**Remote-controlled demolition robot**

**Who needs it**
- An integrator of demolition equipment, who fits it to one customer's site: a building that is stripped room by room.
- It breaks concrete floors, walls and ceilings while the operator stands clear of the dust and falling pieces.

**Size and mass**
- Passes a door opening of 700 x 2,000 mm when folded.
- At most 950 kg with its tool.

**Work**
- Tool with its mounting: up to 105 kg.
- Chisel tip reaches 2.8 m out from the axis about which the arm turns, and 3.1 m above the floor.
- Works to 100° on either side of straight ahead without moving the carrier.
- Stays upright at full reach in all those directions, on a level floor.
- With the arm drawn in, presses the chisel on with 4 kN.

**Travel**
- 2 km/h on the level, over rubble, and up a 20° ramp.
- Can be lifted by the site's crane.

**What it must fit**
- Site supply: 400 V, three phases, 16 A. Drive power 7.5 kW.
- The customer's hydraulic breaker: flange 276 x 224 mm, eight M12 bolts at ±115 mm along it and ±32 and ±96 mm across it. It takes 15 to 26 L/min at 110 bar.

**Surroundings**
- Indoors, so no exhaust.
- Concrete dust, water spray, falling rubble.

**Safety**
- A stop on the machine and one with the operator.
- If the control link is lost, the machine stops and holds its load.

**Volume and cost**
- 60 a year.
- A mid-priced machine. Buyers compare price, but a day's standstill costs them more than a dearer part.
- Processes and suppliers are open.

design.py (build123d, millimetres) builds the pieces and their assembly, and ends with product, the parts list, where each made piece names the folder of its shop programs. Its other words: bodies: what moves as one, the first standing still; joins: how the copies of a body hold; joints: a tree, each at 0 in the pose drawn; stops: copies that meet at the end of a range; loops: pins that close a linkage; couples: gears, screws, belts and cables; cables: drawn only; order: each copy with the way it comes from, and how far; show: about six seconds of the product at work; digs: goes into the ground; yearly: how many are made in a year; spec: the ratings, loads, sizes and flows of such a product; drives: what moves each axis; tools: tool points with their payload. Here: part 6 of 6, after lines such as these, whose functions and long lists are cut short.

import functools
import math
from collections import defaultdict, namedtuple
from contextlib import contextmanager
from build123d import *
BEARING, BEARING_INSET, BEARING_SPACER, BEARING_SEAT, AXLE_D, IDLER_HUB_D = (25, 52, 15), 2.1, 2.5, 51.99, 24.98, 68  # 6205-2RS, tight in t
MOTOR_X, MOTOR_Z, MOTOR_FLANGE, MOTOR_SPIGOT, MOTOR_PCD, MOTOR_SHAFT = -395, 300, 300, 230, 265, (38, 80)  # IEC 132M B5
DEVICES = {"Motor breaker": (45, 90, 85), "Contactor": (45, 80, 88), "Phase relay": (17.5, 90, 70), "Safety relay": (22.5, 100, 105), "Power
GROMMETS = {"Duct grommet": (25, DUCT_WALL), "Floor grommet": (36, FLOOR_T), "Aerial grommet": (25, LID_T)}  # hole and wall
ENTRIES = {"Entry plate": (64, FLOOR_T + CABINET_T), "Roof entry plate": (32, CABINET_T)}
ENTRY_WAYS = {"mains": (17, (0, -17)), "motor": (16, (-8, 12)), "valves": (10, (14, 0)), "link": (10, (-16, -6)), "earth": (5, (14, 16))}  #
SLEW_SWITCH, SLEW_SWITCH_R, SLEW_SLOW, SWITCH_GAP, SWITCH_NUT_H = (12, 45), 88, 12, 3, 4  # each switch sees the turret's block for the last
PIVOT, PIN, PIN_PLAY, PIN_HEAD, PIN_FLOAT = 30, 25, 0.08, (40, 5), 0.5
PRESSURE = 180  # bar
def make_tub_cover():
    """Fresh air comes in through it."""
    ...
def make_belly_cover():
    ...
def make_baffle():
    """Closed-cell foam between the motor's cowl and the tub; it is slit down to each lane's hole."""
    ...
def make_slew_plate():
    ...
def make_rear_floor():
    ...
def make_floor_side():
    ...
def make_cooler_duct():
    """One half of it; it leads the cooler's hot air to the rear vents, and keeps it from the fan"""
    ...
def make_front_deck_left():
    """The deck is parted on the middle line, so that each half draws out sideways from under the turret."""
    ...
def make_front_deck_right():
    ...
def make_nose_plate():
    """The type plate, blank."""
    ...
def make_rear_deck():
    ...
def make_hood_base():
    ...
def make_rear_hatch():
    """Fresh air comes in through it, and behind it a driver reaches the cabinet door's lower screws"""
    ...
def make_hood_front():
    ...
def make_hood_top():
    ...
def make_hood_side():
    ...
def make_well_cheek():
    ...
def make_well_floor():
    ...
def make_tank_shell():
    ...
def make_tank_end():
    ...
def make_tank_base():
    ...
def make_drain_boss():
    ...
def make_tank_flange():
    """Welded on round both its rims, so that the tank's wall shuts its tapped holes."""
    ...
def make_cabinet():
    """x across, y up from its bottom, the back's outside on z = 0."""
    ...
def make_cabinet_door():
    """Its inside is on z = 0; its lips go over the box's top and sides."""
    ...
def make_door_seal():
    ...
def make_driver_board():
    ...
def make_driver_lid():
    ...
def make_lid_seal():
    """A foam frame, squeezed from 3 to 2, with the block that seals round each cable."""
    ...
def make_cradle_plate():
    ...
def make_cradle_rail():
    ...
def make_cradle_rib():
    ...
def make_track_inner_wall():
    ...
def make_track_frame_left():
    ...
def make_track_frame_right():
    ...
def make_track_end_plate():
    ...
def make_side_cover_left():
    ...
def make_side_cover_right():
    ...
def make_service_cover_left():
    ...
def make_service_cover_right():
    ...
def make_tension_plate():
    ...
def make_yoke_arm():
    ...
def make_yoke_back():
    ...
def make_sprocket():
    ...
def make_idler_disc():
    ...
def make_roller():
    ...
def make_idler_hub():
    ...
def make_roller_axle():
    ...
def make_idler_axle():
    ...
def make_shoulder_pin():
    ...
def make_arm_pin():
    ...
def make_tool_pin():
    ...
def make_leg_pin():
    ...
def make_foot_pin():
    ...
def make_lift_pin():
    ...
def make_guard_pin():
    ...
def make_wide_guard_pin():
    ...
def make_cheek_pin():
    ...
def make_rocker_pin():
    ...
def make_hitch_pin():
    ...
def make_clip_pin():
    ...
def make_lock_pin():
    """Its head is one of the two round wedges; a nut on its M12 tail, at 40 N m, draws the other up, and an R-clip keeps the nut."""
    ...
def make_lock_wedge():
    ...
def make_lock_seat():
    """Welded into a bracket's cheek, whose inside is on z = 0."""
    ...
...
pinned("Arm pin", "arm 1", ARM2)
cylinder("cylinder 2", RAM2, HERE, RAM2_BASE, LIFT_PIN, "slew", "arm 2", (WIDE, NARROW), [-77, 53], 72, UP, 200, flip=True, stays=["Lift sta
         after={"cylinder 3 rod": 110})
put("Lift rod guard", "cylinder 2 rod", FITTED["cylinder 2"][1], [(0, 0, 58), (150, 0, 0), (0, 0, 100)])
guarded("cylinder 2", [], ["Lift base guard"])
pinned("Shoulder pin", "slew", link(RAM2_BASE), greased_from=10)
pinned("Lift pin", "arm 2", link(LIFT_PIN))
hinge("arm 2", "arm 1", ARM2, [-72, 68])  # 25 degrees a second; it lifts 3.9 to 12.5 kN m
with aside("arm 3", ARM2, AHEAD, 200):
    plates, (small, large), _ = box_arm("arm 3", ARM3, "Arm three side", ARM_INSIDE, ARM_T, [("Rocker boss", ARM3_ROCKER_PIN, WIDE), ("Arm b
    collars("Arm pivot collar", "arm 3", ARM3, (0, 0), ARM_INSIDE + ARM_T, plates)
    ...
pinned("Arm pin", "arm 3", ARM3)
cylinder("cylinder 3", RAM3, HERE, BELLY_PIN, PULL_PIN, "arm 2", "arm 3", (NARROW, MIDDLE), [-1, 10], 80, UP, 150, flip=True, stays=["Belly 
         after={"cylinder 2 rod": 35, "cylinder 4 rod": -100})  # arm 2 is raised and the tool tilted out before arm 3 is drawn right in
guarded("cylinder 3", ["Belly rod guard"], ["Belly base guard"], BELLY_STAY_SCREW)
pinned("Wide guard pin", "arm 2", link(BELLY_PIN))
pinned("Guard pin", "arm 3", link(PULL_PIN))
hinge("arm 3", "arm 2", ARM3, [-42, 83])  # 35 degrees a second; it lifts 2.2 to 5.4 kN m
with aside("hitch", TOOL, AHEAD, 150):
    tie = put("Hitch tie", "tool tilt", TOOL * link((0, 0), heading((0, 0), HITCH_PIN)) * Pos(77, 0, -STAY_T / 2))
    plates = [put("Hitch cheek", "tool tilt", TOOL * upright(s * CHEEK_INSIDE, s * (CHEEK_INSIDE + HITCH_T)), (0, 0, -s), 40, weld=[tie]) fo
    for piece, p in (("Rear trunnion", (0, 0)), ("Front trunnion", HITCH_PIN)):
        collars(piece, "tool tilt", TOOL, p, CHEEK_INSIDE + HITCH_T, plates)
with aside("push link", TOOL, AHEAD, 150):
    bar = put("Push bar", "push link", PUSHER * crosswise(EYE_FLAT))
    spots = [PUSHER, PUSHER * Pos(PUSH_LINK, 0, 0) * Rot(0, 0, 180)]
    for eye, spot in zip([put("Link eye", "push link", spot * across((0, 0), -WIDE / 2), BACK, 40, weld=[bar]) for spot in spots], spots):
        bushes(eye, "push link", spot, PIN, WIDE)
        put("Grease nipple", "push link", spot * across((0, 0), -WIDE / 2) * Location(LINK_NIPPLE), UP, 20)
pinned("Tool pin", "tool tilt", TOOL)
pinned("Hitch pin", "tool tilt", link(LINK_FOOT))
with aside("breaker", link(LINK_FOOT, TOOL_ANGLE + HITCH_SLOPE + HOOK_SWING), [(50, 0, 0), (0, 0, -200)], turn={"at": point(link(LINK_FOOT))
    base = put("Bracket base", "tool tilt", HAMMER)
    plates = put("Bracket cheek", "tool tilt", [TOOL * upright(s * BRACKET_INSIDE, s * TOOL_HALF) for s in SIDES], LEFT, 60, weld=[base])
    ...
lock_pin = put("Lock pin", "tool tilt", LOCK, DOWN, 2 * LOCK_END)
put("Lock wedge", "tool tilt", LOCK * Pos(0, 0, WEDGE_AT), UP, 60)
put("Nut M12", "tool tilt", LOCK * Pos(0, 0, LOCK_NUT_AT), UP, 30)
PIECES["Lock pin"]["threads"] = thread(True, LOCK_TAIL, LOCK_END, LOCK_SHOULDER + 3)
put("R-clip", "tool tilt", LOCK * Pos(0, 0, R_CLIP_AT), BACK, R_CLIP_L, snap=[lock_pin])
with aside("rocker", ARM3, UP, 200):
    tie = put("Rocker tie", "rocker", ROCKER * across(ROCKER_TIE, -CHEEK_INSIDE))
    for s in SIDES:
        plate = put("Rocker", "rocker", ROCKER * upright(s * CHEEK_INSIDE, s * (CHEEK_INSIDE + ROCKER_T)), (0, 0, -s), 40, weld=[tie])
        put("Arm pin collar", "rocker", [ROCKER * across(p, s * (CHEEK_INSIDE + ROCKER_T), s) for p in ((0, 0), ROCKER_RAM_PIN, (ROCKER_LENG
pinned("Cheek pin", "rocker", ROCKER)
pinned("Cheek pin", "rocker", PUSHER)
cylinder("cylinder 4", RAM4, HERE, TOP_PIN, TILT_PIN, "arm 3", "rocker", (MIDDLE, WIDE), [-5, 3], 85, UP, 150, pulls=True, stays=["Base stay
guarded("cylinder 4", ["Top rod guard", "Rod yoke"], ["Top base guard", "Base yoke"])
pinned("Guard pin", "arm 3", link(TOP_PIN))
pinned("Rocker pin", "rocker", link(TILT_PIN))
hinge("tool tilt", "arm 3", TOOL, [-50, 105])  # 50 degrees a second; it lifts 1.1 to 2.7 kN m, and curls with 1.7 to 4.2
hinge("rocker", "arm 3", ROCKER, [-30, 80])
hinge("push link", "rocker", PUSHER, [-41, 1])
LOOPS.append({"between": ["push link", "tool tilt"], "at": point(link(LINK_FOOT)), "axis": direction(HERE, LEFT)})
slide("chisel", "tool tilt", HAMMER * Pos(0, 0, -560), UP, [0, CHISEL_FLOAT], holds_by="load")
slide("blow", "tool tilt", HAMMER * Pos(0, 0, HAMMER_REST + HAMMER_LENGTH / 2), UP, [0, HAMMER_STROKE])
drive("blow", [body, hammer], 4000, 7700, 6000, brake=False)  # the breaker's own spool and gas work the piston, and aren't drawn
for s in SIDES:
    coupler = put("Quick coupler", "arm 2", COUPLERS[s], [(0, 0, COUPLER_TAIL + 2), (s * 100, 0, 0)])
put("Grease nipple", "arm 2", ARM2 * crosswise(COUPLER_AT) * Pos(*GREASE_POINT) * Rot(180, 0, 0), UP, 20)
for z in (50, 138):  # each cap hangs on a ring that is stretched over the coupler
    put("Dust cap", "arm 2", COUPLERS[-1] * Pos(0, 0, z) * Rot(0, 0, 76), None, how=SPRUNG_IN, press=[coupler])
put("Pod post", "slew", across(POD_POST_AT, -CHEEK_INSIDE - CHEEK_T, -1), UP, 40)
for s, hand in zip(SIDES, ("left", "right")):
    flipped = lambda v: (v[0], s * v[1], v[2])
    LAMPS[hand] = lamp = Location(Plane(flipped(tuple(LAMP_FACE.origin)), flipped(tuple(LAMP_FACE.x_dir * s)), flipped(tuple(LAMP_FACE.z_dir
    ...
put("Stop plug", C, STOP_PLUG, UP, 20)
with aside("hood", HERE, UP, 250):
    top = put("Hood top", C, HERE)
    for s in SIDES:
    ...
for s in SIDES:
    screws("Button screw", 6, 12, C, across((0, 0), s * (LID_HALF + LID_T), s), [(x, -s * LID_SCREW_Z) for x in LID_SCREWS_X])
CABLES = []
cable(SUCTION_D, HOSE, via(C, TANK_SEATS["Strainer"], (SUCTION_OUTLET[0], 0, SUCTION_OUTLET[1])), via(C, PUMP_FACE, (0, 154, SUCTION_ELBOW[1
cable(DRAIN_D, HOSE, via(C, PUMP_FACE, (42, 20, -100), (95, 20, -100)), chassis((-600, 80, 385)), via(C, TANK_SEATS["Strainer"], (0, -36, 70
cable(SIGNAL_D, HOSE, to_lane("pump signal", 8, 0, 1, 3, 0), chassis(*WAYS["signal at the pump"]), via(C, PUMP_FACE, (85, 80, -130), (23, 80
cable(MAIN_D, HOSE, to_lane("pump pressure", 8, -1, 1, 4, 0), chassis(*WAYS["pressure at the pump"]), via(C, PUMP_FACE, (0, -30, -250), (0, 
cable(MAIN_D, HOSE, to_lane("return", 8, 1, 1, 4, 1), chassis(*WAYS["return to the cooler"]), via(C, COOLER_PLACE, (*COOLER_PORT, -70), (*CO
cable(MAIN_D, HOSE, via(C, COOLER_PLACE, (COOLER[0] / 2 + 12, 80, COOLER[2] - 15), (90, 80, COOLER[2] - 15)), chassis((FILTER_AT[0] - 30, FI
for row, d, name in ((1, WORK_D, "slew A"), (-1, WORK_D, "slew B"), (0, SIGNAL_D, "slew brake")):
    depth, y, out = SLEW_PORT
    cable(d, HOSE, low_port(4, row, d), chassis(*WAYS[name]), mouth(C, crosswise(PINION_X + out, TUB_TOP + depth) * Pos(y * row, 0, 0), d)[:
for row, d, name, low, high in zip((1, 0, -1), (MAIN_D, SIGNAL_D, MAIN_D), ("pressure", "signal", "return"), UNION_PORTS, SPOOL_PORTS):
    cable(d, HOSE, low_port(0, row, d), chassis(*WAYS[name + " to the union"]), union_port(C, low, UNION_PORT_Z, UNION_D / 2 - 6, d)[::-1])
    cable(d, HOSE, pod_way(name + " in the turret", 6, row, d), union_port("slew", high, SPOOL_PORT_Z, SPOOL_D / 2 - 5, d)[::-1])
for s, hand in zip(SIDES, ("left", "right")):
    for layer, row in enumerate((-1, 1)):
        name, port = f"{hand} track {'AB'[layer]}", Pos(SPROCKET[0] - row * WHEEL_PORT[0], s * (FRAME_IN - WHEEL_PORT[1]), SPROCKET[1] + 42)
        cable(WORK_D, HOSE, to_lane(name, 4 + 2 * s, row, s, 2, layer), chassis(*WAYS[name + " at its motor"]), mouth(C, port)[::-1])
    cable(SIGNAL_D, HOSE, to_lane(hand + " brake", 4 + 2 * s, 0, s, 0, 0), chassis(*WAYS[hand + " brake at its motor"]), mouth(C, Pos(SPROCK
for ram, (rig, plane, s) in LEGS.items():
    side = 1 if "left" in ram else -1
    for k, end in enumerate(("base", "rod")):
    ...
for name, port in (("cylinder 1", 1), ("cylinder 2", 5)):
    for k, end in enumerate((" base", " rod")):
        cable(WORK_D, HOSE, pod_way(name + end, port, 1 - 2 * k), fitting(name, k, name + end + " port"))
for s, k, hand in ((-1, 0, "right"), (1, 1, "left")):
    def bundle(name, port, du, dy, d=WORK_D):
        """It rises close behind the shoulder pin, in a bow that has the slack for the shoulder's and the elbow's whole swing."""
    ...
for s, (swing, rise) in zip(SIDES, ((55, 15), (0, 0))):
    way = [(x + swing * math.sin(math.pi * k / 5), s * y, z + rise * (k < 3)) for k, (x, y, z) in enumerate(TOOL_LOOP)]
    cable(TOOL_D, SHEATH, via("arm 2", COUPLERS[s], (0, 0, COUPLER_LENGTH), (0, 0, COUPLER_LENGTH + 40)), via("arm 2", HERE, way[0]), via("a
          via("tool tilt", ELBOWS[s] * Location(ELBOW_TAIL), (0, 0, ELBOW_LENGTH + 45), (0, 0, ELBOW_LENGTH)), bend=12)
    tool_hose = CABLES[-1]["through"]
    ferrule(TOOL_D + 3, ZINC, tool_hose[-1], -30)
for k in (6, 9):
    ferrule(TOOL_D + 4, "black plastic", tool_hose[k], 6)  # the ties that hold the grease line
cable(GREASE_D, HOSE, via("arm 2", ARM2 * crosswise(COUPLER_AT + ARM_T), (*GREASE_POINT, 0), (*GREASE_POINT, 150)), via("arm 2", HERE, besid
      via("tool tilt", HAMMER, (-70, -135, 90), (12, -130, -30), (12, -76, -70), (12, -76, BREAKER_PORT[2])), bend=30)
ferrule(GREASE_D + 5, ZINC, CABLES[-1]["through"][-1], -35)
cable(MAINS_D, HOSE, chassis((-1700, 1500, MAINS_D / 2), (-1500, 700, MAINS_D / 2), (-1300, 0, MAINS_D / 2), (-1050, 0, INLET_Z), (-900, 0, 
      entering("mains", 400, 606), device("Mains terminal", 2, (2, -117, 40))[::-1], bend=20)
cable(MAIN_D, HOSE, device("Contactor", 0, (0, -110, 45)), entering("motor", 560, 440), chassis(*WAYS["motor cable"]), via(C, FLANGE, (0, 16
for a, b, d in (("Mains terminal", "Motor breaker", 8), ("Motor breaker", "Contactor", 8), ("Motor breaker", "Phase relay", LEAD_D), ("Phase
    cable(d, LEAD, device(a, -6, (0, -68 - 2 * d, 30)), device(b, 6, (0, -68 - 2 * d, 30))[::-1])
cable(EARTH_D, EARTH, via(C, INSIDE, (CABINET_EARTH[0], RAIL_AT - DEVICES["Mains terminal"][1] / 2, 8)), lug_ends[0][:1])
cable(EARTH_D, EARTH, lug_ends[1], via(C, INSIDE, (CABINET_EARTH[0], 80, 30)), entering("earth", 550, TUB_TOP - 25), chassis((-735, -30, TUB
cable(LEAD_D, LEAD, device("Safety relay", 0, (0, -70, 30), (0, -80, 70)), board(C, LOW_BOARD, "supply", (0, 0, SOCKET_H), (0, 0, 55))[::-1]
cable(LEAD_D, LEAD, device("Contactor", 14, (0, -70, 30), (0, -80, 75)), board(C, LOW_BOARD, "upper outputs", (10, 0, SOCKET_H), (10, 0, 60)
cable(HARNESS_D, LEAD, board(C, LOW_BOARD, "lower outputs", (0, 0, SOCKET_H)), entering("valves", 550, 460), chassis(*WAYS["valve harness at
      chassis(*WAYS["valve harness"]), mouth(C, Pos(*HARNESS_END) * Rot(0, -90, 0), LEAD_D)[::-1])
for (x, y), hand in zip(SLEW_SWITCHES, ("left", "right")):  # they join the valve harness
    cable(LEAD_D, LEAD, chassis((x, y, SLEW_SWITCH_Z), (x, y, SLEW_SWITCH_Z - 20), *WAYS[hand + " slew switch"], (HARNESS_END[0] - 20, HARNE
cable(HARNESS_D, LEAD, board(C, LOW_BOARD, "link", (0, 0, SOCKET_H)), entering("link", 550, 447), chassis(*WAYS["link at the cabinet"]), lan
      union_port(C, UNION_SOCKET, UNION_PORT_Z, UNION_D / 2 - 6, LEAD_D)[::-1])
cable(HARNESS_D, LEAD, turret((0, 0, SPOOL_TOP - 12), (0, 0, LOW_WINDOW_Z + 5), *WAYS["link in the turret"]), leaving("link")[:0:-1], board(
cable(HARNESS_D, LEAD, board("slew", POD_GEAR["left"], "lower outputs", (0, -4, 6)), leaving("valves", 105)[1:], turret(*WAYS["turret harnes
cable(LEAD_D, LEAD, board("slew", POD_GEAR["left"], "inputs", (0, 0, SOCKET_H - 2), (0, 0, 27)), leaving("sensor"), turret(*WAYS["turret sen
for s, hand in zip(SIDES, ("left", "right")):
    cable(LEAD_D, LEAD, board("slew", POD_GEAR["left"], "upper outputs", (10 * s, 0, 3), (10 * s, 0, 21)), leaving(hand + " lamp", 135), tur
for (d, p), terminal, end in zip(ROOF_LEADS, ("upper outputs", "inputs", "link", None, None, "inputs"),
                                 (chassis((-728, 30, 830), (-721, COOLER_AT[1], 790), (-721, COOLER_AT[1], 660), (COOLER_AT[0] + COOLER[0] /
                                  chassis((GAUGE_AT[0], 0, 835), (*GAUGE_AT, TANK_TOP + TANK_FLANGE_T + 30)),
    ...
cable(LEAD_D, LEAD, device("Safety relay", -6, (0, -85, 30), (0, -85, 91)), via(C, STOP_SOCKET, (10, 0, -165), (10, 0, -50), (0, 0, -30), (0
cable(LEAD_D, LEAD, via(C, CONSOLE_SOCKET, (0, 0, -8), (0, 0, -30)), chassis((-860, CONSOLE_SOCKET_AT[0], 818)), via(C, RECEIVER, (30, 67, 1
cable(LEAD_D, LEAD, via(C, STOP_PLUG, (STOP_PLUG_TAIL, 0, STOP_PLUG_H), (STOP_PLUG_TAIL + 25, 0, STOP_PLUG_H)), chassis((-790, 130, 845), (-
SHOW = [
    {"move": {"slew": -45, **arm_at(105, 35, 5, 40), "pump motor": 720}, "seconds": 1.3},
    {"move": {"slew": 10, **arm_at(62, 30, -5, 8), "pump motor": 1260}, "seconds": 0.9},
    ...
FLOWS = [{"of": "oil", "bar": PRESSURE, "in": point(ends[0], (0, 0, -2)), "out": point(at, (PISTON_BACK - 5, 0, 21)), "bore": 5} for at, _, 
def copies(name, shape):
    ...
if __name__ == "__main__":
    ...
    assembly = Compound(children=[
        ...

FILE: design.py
        *copies("Burst valve", make_burst_valve()),  # Burst valve
        *copies("Hose stud", make_hose_stud()),  # Hose stud
        *copies("Clip pin", make_clip_pin()),  # Clip pin
        *copies("Circlip", make_circlip()),  # Circlip
        *copies("Leg left", make_leg_left()),  # Leg left
        *copies("Leg right", make_leg_right()),  # Leg right
        *copies("Pivot collar", make_pivot_collar()),  # Pivot collar
        *copies("Pin collar", make_pin_collar()),  # Pin collar
        *copies("Leg web", make_leg_web()),  # Leg web
        *copies("Leg pin", make_leg_pin()),  # Leg pin
        *copies("Grease nipple", make_grease_nipple_nipple()),  # Grease nipple
        *copies("Sleeve 30", make_sleeve(PIVOT)),  # Sleeve 30
        *copies("Sleeve 25", make_sleeve(PIN)),  # Sleeve 25
        *copies("Pin washer", make_pin_washer()),  # Pin washer
        *copies("Bolt M10x20", make_bolt(10, 20)),  # Bolt M10x20
        *copies("Foot plate", make_foot_plate()),  # Foot plate
        *copies("Foot lug", make_foot_lug()),  # Foot lug
        *copies("Foot pad", make_foot_pad()),  # Foot pad
        *copies("Foot pin", make_foot_pin()),  # Foot pin
        *copies("Leg guard", make_leg_guard()),  # Leg guard
        *copies("Leg guard side", make_leg_guard_side()),  # Leg guard side
        *copies("Bolt M12x20", make_bolt(12, 20)),  # Bolt M12x20
        *copies("Cradle plate", make_cradle_plate()),  # Cradle plate
        *copies("Cradle rail", make_cradle_rail()),  # Cradle rail
        *copies("Cradle rib", make_cradle_rib()),  # Cradle rib
        *copies("Buffer", make_buffer()),  # Buffer
        *copies("Bolt M8x16", make_bolt(8, 16)),  # Bolt M8x16
        *copies("Motor housing", make_motor_housing()),  # Motor housing
        *copies("Motor cowl", make_motor_cowl()),  # Motor cowl
        *copies("Motor shaft", make_motor_shaft()),  # Motor shaft
        *copies("Motor hub", make_coupling_hub(MOTOR_SHAFT[0], 10, 45)),  # Motor hub
        *copies("Coupling spider", make_coupling_spider()),  # Coupling spider
        *copies("Pump hub", make_coupling_hub(PUMP_SHAFT[0], 4.76, 28)),  # Pump hub
        *copies("Bell housing", make_bell_housing()),  # Bell housing
        *copies("Bolt M12x55", make_bolt(12, 55)),  # Bolt M12x55
        *copies("Nut M12", make_nut(12, 18, 10.8, 3.6)),  # Nut M12
        *copies("Pump case", make_pump_case()),  # Pump case
        *copies("Pump shaft", make_pump_shaft()),  # Pump shaft
        *copies("Cap screw M10x25", make_cap_screw(10, 25)),  # Cap screw M10x25
        *copies("Chassis valve bank", make_valve_bank(7, BRAKED_SECTIONS)),  # Chassis valve bank
        *copies("Slew plate", make_slew_plate()),  # Slew plate
        *copies("Slew stop", make_slew_stop()),  # Slew stop
        *copies("Slew motor case", make_slew_motor_case()),  # Slew motor case
        *copies("Slew motor shaft", make_slew_motor_shaft()),  # Slew motor shaft
        *copies("Cap screw M12x30", make_cap_screw(12, 30)),  # Cap screw M12x30
        *copies("Slew pinion", make_slew_pinion()),  # Slew pinion
        *copies("Bolt M10x25", make_bolt(10, 25)),  # Bolt M10x25
        *copies("Union housing", make_union_housing()),  # Union housing
        *copies("Union spool", make_union_spool()),  # Union spool
        *copies("Cap screw M8x20", make_cap_screw(8, 20)),  # Cap screw M8x20
        *copies("Outer ring", make_outer_ring()),  # Outer ring
        *copies("Inner ring", make_inner_ring()),  # Inner ring
        *copies("Cap screw M12x55", make_cap_screw(12, 55)),  # Cap screw M12x55
        *copies("Deck post", make_standoff(*STANDOFFS["Deck post"])),  # Deck post
        *copies("Rear floor", make_rear_floor()),  # Rear floor
        *copies("Floor side", make_floor_side()),  # Floor side
        *copies("Cooler duct", make_cooler_duct()),  # Cooler duct
        *copies("Tank shell", make_tank_shell()),  # Tank shell
        *copies("Tank end", make_tank_end()),  # Tank end
        *copies("Tank base", make_tank_base()),  # Tank base
        *copies("Tank flange", make_tank_flange()),  # Tank flange
        *copies("Drain boss", make_drain_boss()),  # Drain boss
        *copies("Drain plug", make_drain_plug()),  # Drain plug
        *copies("Return filter", make_tank_fitting(64, 55, 150)),  # Return filter
        *copies("Cap screw M6x12", make_cap_screw(6, 12)),  # Cap screw M6x12
        *copies("Filler", make_tank_fitting(62, 45, 80)),  # Filler
        *copies("Level switch", make_tank_fitting(40, 30, 120, 24)),  # Level switch
        *copies("Strainer", make_strainer()),  # Strainer
        *copies("Bolt M8x12", make_bolt(8, 12)),  # Bolt M8x12
        *copies("Floor post", make_standoff(*STANDOFFS["Floor post"])),  # Floor post
        *copies("Oil cooler", make_oil_cooler()),  # Oil cooler
        *copies("Cabinet", make_cabinet()),  # Cabinet
        *copies("Clinch nut", make_clinch_nut()),  # Clinch nut
        *copies("Earth lug", make_earth_lug()),  # Earth lug
        *copies("Roof entry plate", make_entry_plate(*ENTRIES["Roof entry plate"], ROOF_LEADS)),  # Roof entry plate
        *copies("Stop socket", make_stop_socket()),  # Stop socket
        *copies("Console socket", make_stop_socket()),  # Console socket
        *copies("Console socket nut", make_nut(16, 19, SWITCH_NUT_H)),  # Console socket nut
        *copies("Console socket cap", make_socket_cap()),  # Console socket cap
        *copies("Din rail", make_din_rail()),  # Din rail
        *copies("Button screw M4x6", make_button_screw(4, 6)),  # Button screw M4x6
        *copies("Motor breaker", make_motor_breaker()),  # Motor breaker
        *copies("Contactor", make_rail_device(*DEVICES["Contactor"])),  # Contactor
        *copies("Phase relay", make_rail_device(*DEVICES["Phase relay"])),  # Phase relay
        *copies("Safety relay", make_rail_device(*DEVICES["Safety relay"])),  # Safety relay
        *copies("Power supply", make_rail_device(*DEVICES["Power supply"])),  # Power supply
        *copies("Mains terminal", make_rail_device(*DEVICES["Mains terminal"])),  # Mains terminal
        *copies("Board post", make_standoff(*STANDOFFS["Board post"])),  # Board post
        *copies("Driver board", make_driver_board()),  # Driver board
        *copies("Button screw M4x8", make_button_screw(4, 8)),  # Button screw M4x8
        *copies("Door post", make_standoff(*STANDOFFS["Door post"])),  # Door post
        *copies("Cabinet door", make_cabinet_door()),  # Cabinet door
        *copies("Door seal", make_door_seal()),  # Door seal
        *copies("Switch handle", make_switch_handle()),  # Switch handle
        *copies("Switch nut", make_emergency_stop_nut()),  # Switch nut
        *copies("Receiver", make_receiver()),  # Receiver
        *copies("Button screw M6x16", make_button_screw(6, 16)),  # Button screw M6x16
        *copies("Cap screw M6x20", make_cap_screw(6, 20)),  # Cap screw M6x20
        *copies("Cap screw M6x10", make_cap_screw(6, 10)),  # Cap screw M6x10
        *copies("Entry plate", make_entry_plate(*ENTRIES["Entry plate"], ENTRY_WAYS.values())),  # Entry plate
        *copies("Floor grommet", make_grommet(*GROMMETS["Floor grommet"])),  # Floor grommet
        *copies("Lock washer", make_lock_washer()),  # Lock washer
        *copies("Tub cover", make_tub_cover()),  # Tub cover
        *copies("Button screw M6x8", make_button_screw(6, 8)),  # Button screw M6x8
        *copies("Track inner wall", make_track_inner_wall()),  # Track inner wall
        *copies("Track frame left", make_track_frame_left()),  # Track frame left
        *copies("Track end plate", make_track_end_plate()),  # Track end plate
        *copies("Tension plate", make_tension_plate()),  # Tension plate
        *copies("Bolt M16x100", make_bolt(16, 100)),  # Bolt M16x100
        *copies("Lock nut", make_nut(16, 24, 8)),  # Lock nut
        *copies("Roller", make_roller()),  # Roller
        *copies("Bearing outer", make_ring(34.2, *BEARING[1:])),  # Bearing outer
        *copies("Bearing inner", make_ring(BEARING[0], 33.6, BEARING[2])),  # Bearing inner
        *copies("Bearing spacer", make_ring(BEARING[0] + 0.1, 32, BEARING_SPACER)),  # Bearing spacer
        *copies("Roller axle", make_roller_axle()),  # Roller axle
        *copies("Bolt M12x25", make_bolt(12, 25)),  # Bolt M12x25
        *copies("Yoke back", make_yoke_back()),  # Yoke back
        *copies("Yoke arm", make_yoke_arm()),  # Yoke arm
        *copies("Idler disc", make_idler_disc()),  # Idler disc
        *copies("Idler hub", make_idler_hub()),  # Idler hub
        *copies("Idler axle", make_idler_axle()),  # Idler axle
        *copies("Guide screw", make_guide_screw()),  # Guide screw
        *copies("Bolt M12x30", make_bolt(12, 30)),  # Bolt M12x30
        *copies("Wheel motor case", make_wheel_motor_case()),  # Wheel motor case
        *copies("Wheel motor hub", make_wheel_motor_hub()),  # Wheel motor hub
        *copies("Cap screw M10x20", make_cap_screw(10, 20)),  # Cap screw M10x20
        *copies("Sprocket", make_sprocket()),  # Sprocket
        *copies("Cap screw M10x30", make_cap_screw(10, 30)),  # Cap screw M10x30
        *copies("Side cover left", make_side_cover_left()),  # Side cover left
        *copies("Service cover left", make_service_cover_left()),  # Service cover left
        *copies("Button screw M6x10", make_button_screw(6, 10)),  # Button screw M6x10
        *copies("Track", make_track()),  # Track
        *copies("Track frame right", make_track_frame_right()),  # Track frame right
        *copies("Side cover right", make_side_cover_right()),  # Side cover right
        *copies("Service cover right", make_service_cover_right()),  # Service cover right
        *copies("Front deck left", make_front_deck_left()),  # Front deck left
        *copies("Front deck right", make_front_deck_right()),  # Front deck right
        *copies("Nose plate", make_nose_plate()),  # Nose plate
        *copies("Button screw M8x16", make_button_screw(8, 16)),  # Button screw M8x16
        *copies("Rear deck", make_rear_deck()),  # Rear deck
        *copies("Hood base", make_hood_base()),  # Hood base
        *copies("Hood front", make_hood_front()),  # Hood front
        *copies("Rear hatch", make_rear_hatch()),  # Rear hatch
        *copies("Button screw M8x12", make_button_screw(8, 12)),  # Button screw M8x12
        *copies("Turret base", make_turret_base()),  # Turret base
        *copies("Turret cheek", make_turret_cheek()),  # Turret cheek
        *copies("Cap screw M12x35", make_cap_screw(12, 35)),  # Cap screw M12x35
        *copies("Arm boss", make_wide_boss()),  # Arm boss
        *copies("Arm one side", make_arm_one_side()),  # Arm one side
        *copies("Arm one back", make_arm_one_back()),  # Arm one back
        *copies("Arm one front", make_arm_one_front()),  # Arm one front
        *copies("Arm pivot collar", make_pivot_collar()),  # Arm pivot collar
        *copies("Arm pin collar", make_pin_collar()),  # Arm pin collar
        *copies("Shoulder pin", make_shoulder_pin()),  # Shoulder pin
        *copies("Tube one", make_tube_one()),  # Tube one
        *copies("Large base", make_large_base()),  # Large base
        *copies("Large wide eye", make_large_wide_eye()),  # Large wide eye
        *copies("Large middle eye", make_large_middle_eye()),  # Large middle eye
        *copies("Large narrow eye", make_large_narrow_eye()),  # Large narrow eye
        *copies("Wide eye", make_wide_eye()),  # Wide eye
        *copies("Rod one", make_rod_one()),  # Rod one
        *copies("Gland one", make_gland_one()),  # Gland one
        *copies("Large gland", make_large_gland()),  # Large gland
        *copies("Rod seal 35", make_rod_seal(35)),  # Rod seal 35
        *copies("Wiper 35", make_wiper(35)),  # Wiper 35
        *copies("Gland ring 63", make_o_ring(58, 3)),  # Gland ring 63
        *copies("Large piston", make_large_piston()),  # Large piston
        *copies("Piston seal 63", make_piston_seal(63)),  # Piston seal 63
        *copies("Cheek pin", make_cheek_pin()),  # Cheek pin
        *copies("Arm two side", make_arm_two_side()),  # Arm two side
        *copies("Middle boss", make_middle_boss()),  # Middle boss
        *copies("Arm two top", make_arm_two_top()),  # Arm two top
        *copies("Arm two bottom", make_arm_two_bottom()),  # Arm two bottom
        *copies("Lift collar", make_lift_collar()),  # Lift collar
        *copies("Tall collar", make_tall_collar()),  # Tall collar
        *copies("Hose loop", make_hose_loop()),  # Hose loop
        *copies("Coupler bracket", make_coupler_bracket()),  # Coupler bracket
        *copies("Shield rib", make_shield_rib()),  # Shield rib
        *copies("Coupler shield", make_coupler_shield()),  # Coupler shield
        *copies("Arm pin", make_arm_pin()),  # Arm pin
        *copies("Tube two", make_tube_two()),  # Tube two
        *copies("Base stay", make_base_stay()),  # Base stay
        *copies("Rod two", make_rod_two()),  # Rod two
        *copies("Lift stay", make_lift_stay()),  # Lift stay
        *copies("Lift rod guard", make_lift_rod_guard()),  # Lift rod guard
        *copies("Lift base guard", make_lift_base_guard()),  # Lift base guard
        *copies("Lift pin", make_lift_pin()),  # Lift pin
        *copies("Guard pin", make_guard_pin()),  # Guard pin
        *copies("Arm three side", make_arm_three_side()),  # Arm three side
        *copies("Rocker boss", make_rocker_boss()),  # Rocker boss
        *copies("Arm three top", make_arm_three_top()),  # Arm three top
        *copies("Arm three bottom", make_arm_three_bottom()),  # Arm three bottom
        *copies("Arm three doubler", make_arm_three_doubler()),  # Arm three doubler
        *copies("Tube three", make_tube_three()),  # Tube three
        *copies("Belly stay", make_belly_stay()),  # Belly stay
        *copies("Rod three", make_rod_three()),  # Rod three
        *copies("Rod stay", make_rod_stay()),  # Rod stay
        *copies("Belly rod guard", make_belly_rod_guard()),  # Belly rod guard
        *copies("Belly base guard", make_belly_base_guard()),  # Belly base guard
        *copies("Wide guard pin", make_wide_guard_pin()),  # Wide guard pin
        *copies("Hitch tie", make_hitch_tie()),  # Hitch tie
        *copies("Hitch cheek", make_hitch_cheek()),  # Hitch cheek
        *copies("Rear trunnion", make_rear_trunnion()),  # Rear trunnion
        *copies("Front trunnion", make_front_trunnion()),  # Front trunnion
        *copies("Push bar", make_push_bar()),  # Push bar
        *copies("Link eye", make_link_eye()),  # Link eye
        *copies("Bracket base", make_bracket_base()),  # Bracket base
        *copies("Bracket cheek", make_bracket_cheek()),  # Bracket cheek
        *copies("Breaker body", make_breaker_body()),  # Breaker body
        *copies("Accumulator", make_accumulator()),  # Accumulator
        *copies("Breaker plug", make_breaker_plug()),  # Breaker plug
        *copies("Wear bush", make_wear_bush()),  # Wear bush
        *copies("Retainer pin", make_retainer_pin()),  # Retainer pin
        *copies("Chisel", make_chisel()),  # Chisel
        *copies("Hammer piston", make_hammer_piston()),  # Hammer piston
        *copies("Bolt M8x35", make_bolt(8, 35)),  # Bolt M8x35
        *copies("Hose elbow", make_hose_elbow()),  # Hose elbow
        *copies("Bolt M12x60", make_bolt(12, 60)),  # Bolt M12x60
        *copies("Tool pin", make_tool_pin()),  # Tool pin
        *copies("Hitch pin", make_hitch_pin()),  # Hitch pin
        *copies("Belly cover", make_belly_cover()),  # Belly cover
        *copies("Baffle", make_baffle()),  # Baffle
        *copies("Lifting bar", make_rocker_tie()),  # Lifting bar
        *copies("Slew switch", make_slew_switch()),  # Slew switch
        *copies("Slew switch nut", make_nut(SLEW_SWITCH[0], 17, SWITCH_NUT_H)),  # Slew switch nut
        *copies("Elbow nipple", make_elbow_nipple_nipple()),  # Elbow nipple
        *copies("Lock seat", make_lock_seat()),  # Lock seat
        *copies("Lock wedge", make_lock_wedge()),  # Lock wedge
        *copies("Lock pin", make_lock_pin()),  # Lock pin
        *copies("R-clip", make_r_clip_clip()),  # R-clip
        *copies("Rocker tie", make_rocker_tie()),  # Rocker tie
        *copies("Rocker", make_rocker()),  # Rocker
        *copies("Tube four", make_tube_four()),  # Tube four
        *copies("Rod four", make_rod_four()),  # Rod four
        *copies("Top rod guard", make_top_rod_guard()),  # Top rod guard
        *copies("Rod yoke", make_rod_yoke()),  # Rod yoke
        *copies("Top base guard", make_top_base_guard()),  # Top base guard
        *copies("Base yoke", make_base_yoke()),  # Base yoke
        *copies("Rocker pin", make_rocker_pin()),  # Rocker pin
        *copies("Quick coupler", make_quick_coupler()),  # Quick coupler
        *copies("Dust cap", make_dust_cap()),  # Dust cap
        *copies("Pod post", make_standoff(*STANDOFFS["Pod post"])),  # Pod post
        *copies("Pod floor", make_pod_floor()),  # Pod floor
        *copies("Pod wall left", make_pod_wall_left()),  # Pod wall left
        *copies("Lamp post", make_lamp_post()),  # Lamp post
        *copies("Skirt left", make_skirt_left()),  # Skirt left
        *copies("Nose tab", make_nose_tab()),  # Nose tab
        *copies("Work lamp", make_lamp()),  # Work lamp
        *copies("Lid post", make_standoff(*STANDOFFS["Lid post"])),  # Lid post
        *copies("Lid seal", make_lid_seal()),  # Lid seal
        *copies("Driver lid", make_driver_lid()),  # Driver lid
        *copies("Cap screw M8x16", make_cap_screw(8, 16)),  # Cap screw M8x16
        *copies("Cover wall left", make_cover_wall_left()),  # Cover wall left
        *copies("Cover ledge", make_cover_ledge()),  # Cover ledge
        *copies("Cover roof left", make_cover_roof_left()),  # Cover roof left
        *copies("Pod wall right", make_pod_wall_right()),  # Pod wall right
        *copies("Skirt right", make_skirt_right()),  # Skirt right
        *copies("Turret valve bank", make_valve_bank(5)),  # Turret valve bank
        *copies("Cover wall right", make_cover_wall_right()),  # Cover wall right
        *copies("Cover roof right", make_cover_roof_right()),  # Cover roof right
        *copies("Hood top", make_hood_top()),  # Hood top
        *copies("Hood side", make_hood_side()),  # Hood side
        *copies("Well cheek", make_well_cheek()),  # Well cheek
        *copies("Well floor", make_well_floor()),  # Well floor
        *copies("Stop plug", make_stop_plug()),  # Stop plug
        *copies("Aerial grommet", make_grommet(*GROMMETS["Aerial grommet"])),  # Aerial grommet
        *copies("Stop body", make_emergency_stop_body()),  # Stop body

        *copies("Stop head", make_emergency_stop_head()),  # Stop head
        *copies("Stop nut", make_emergency_stop_nut()),  # Stop nut
        *copies("Stop contacts", make_emergency_stop_contacts()),  # Stop contacts
    ])

product = {
    "name": "Remote-controlled demolition robot",
    "yearly": 60,
    "pieces": PIECES, "bodies": BODIES, "joins": JOINS, "joints": JOINTS, "stops": STOPS, "loops": LOOPS, "couples": COUPLES, "drives": DRIVES,
    "tools": [{"on": "Hitch cheek-1", "at": point(HAMMER), "payload_kg": 105}],
    "cables": CABLES, "order": ORDER[0], "show": SHOW, "digs": [chisel],
    "spec": {"grams": 835000, "volts": 400, "watts": 7500, "flows": FLOWS,
             "loads": [{"on": "Bracket base-1", "newtons": 4000, "way": direction(HAMMER, UP), "at": point(HAMMER)}, *[{"in": tube_piece + "-1", "bar": PRESSURE} for tube_piece, _ in RAM_PIECES.values()]]},
}
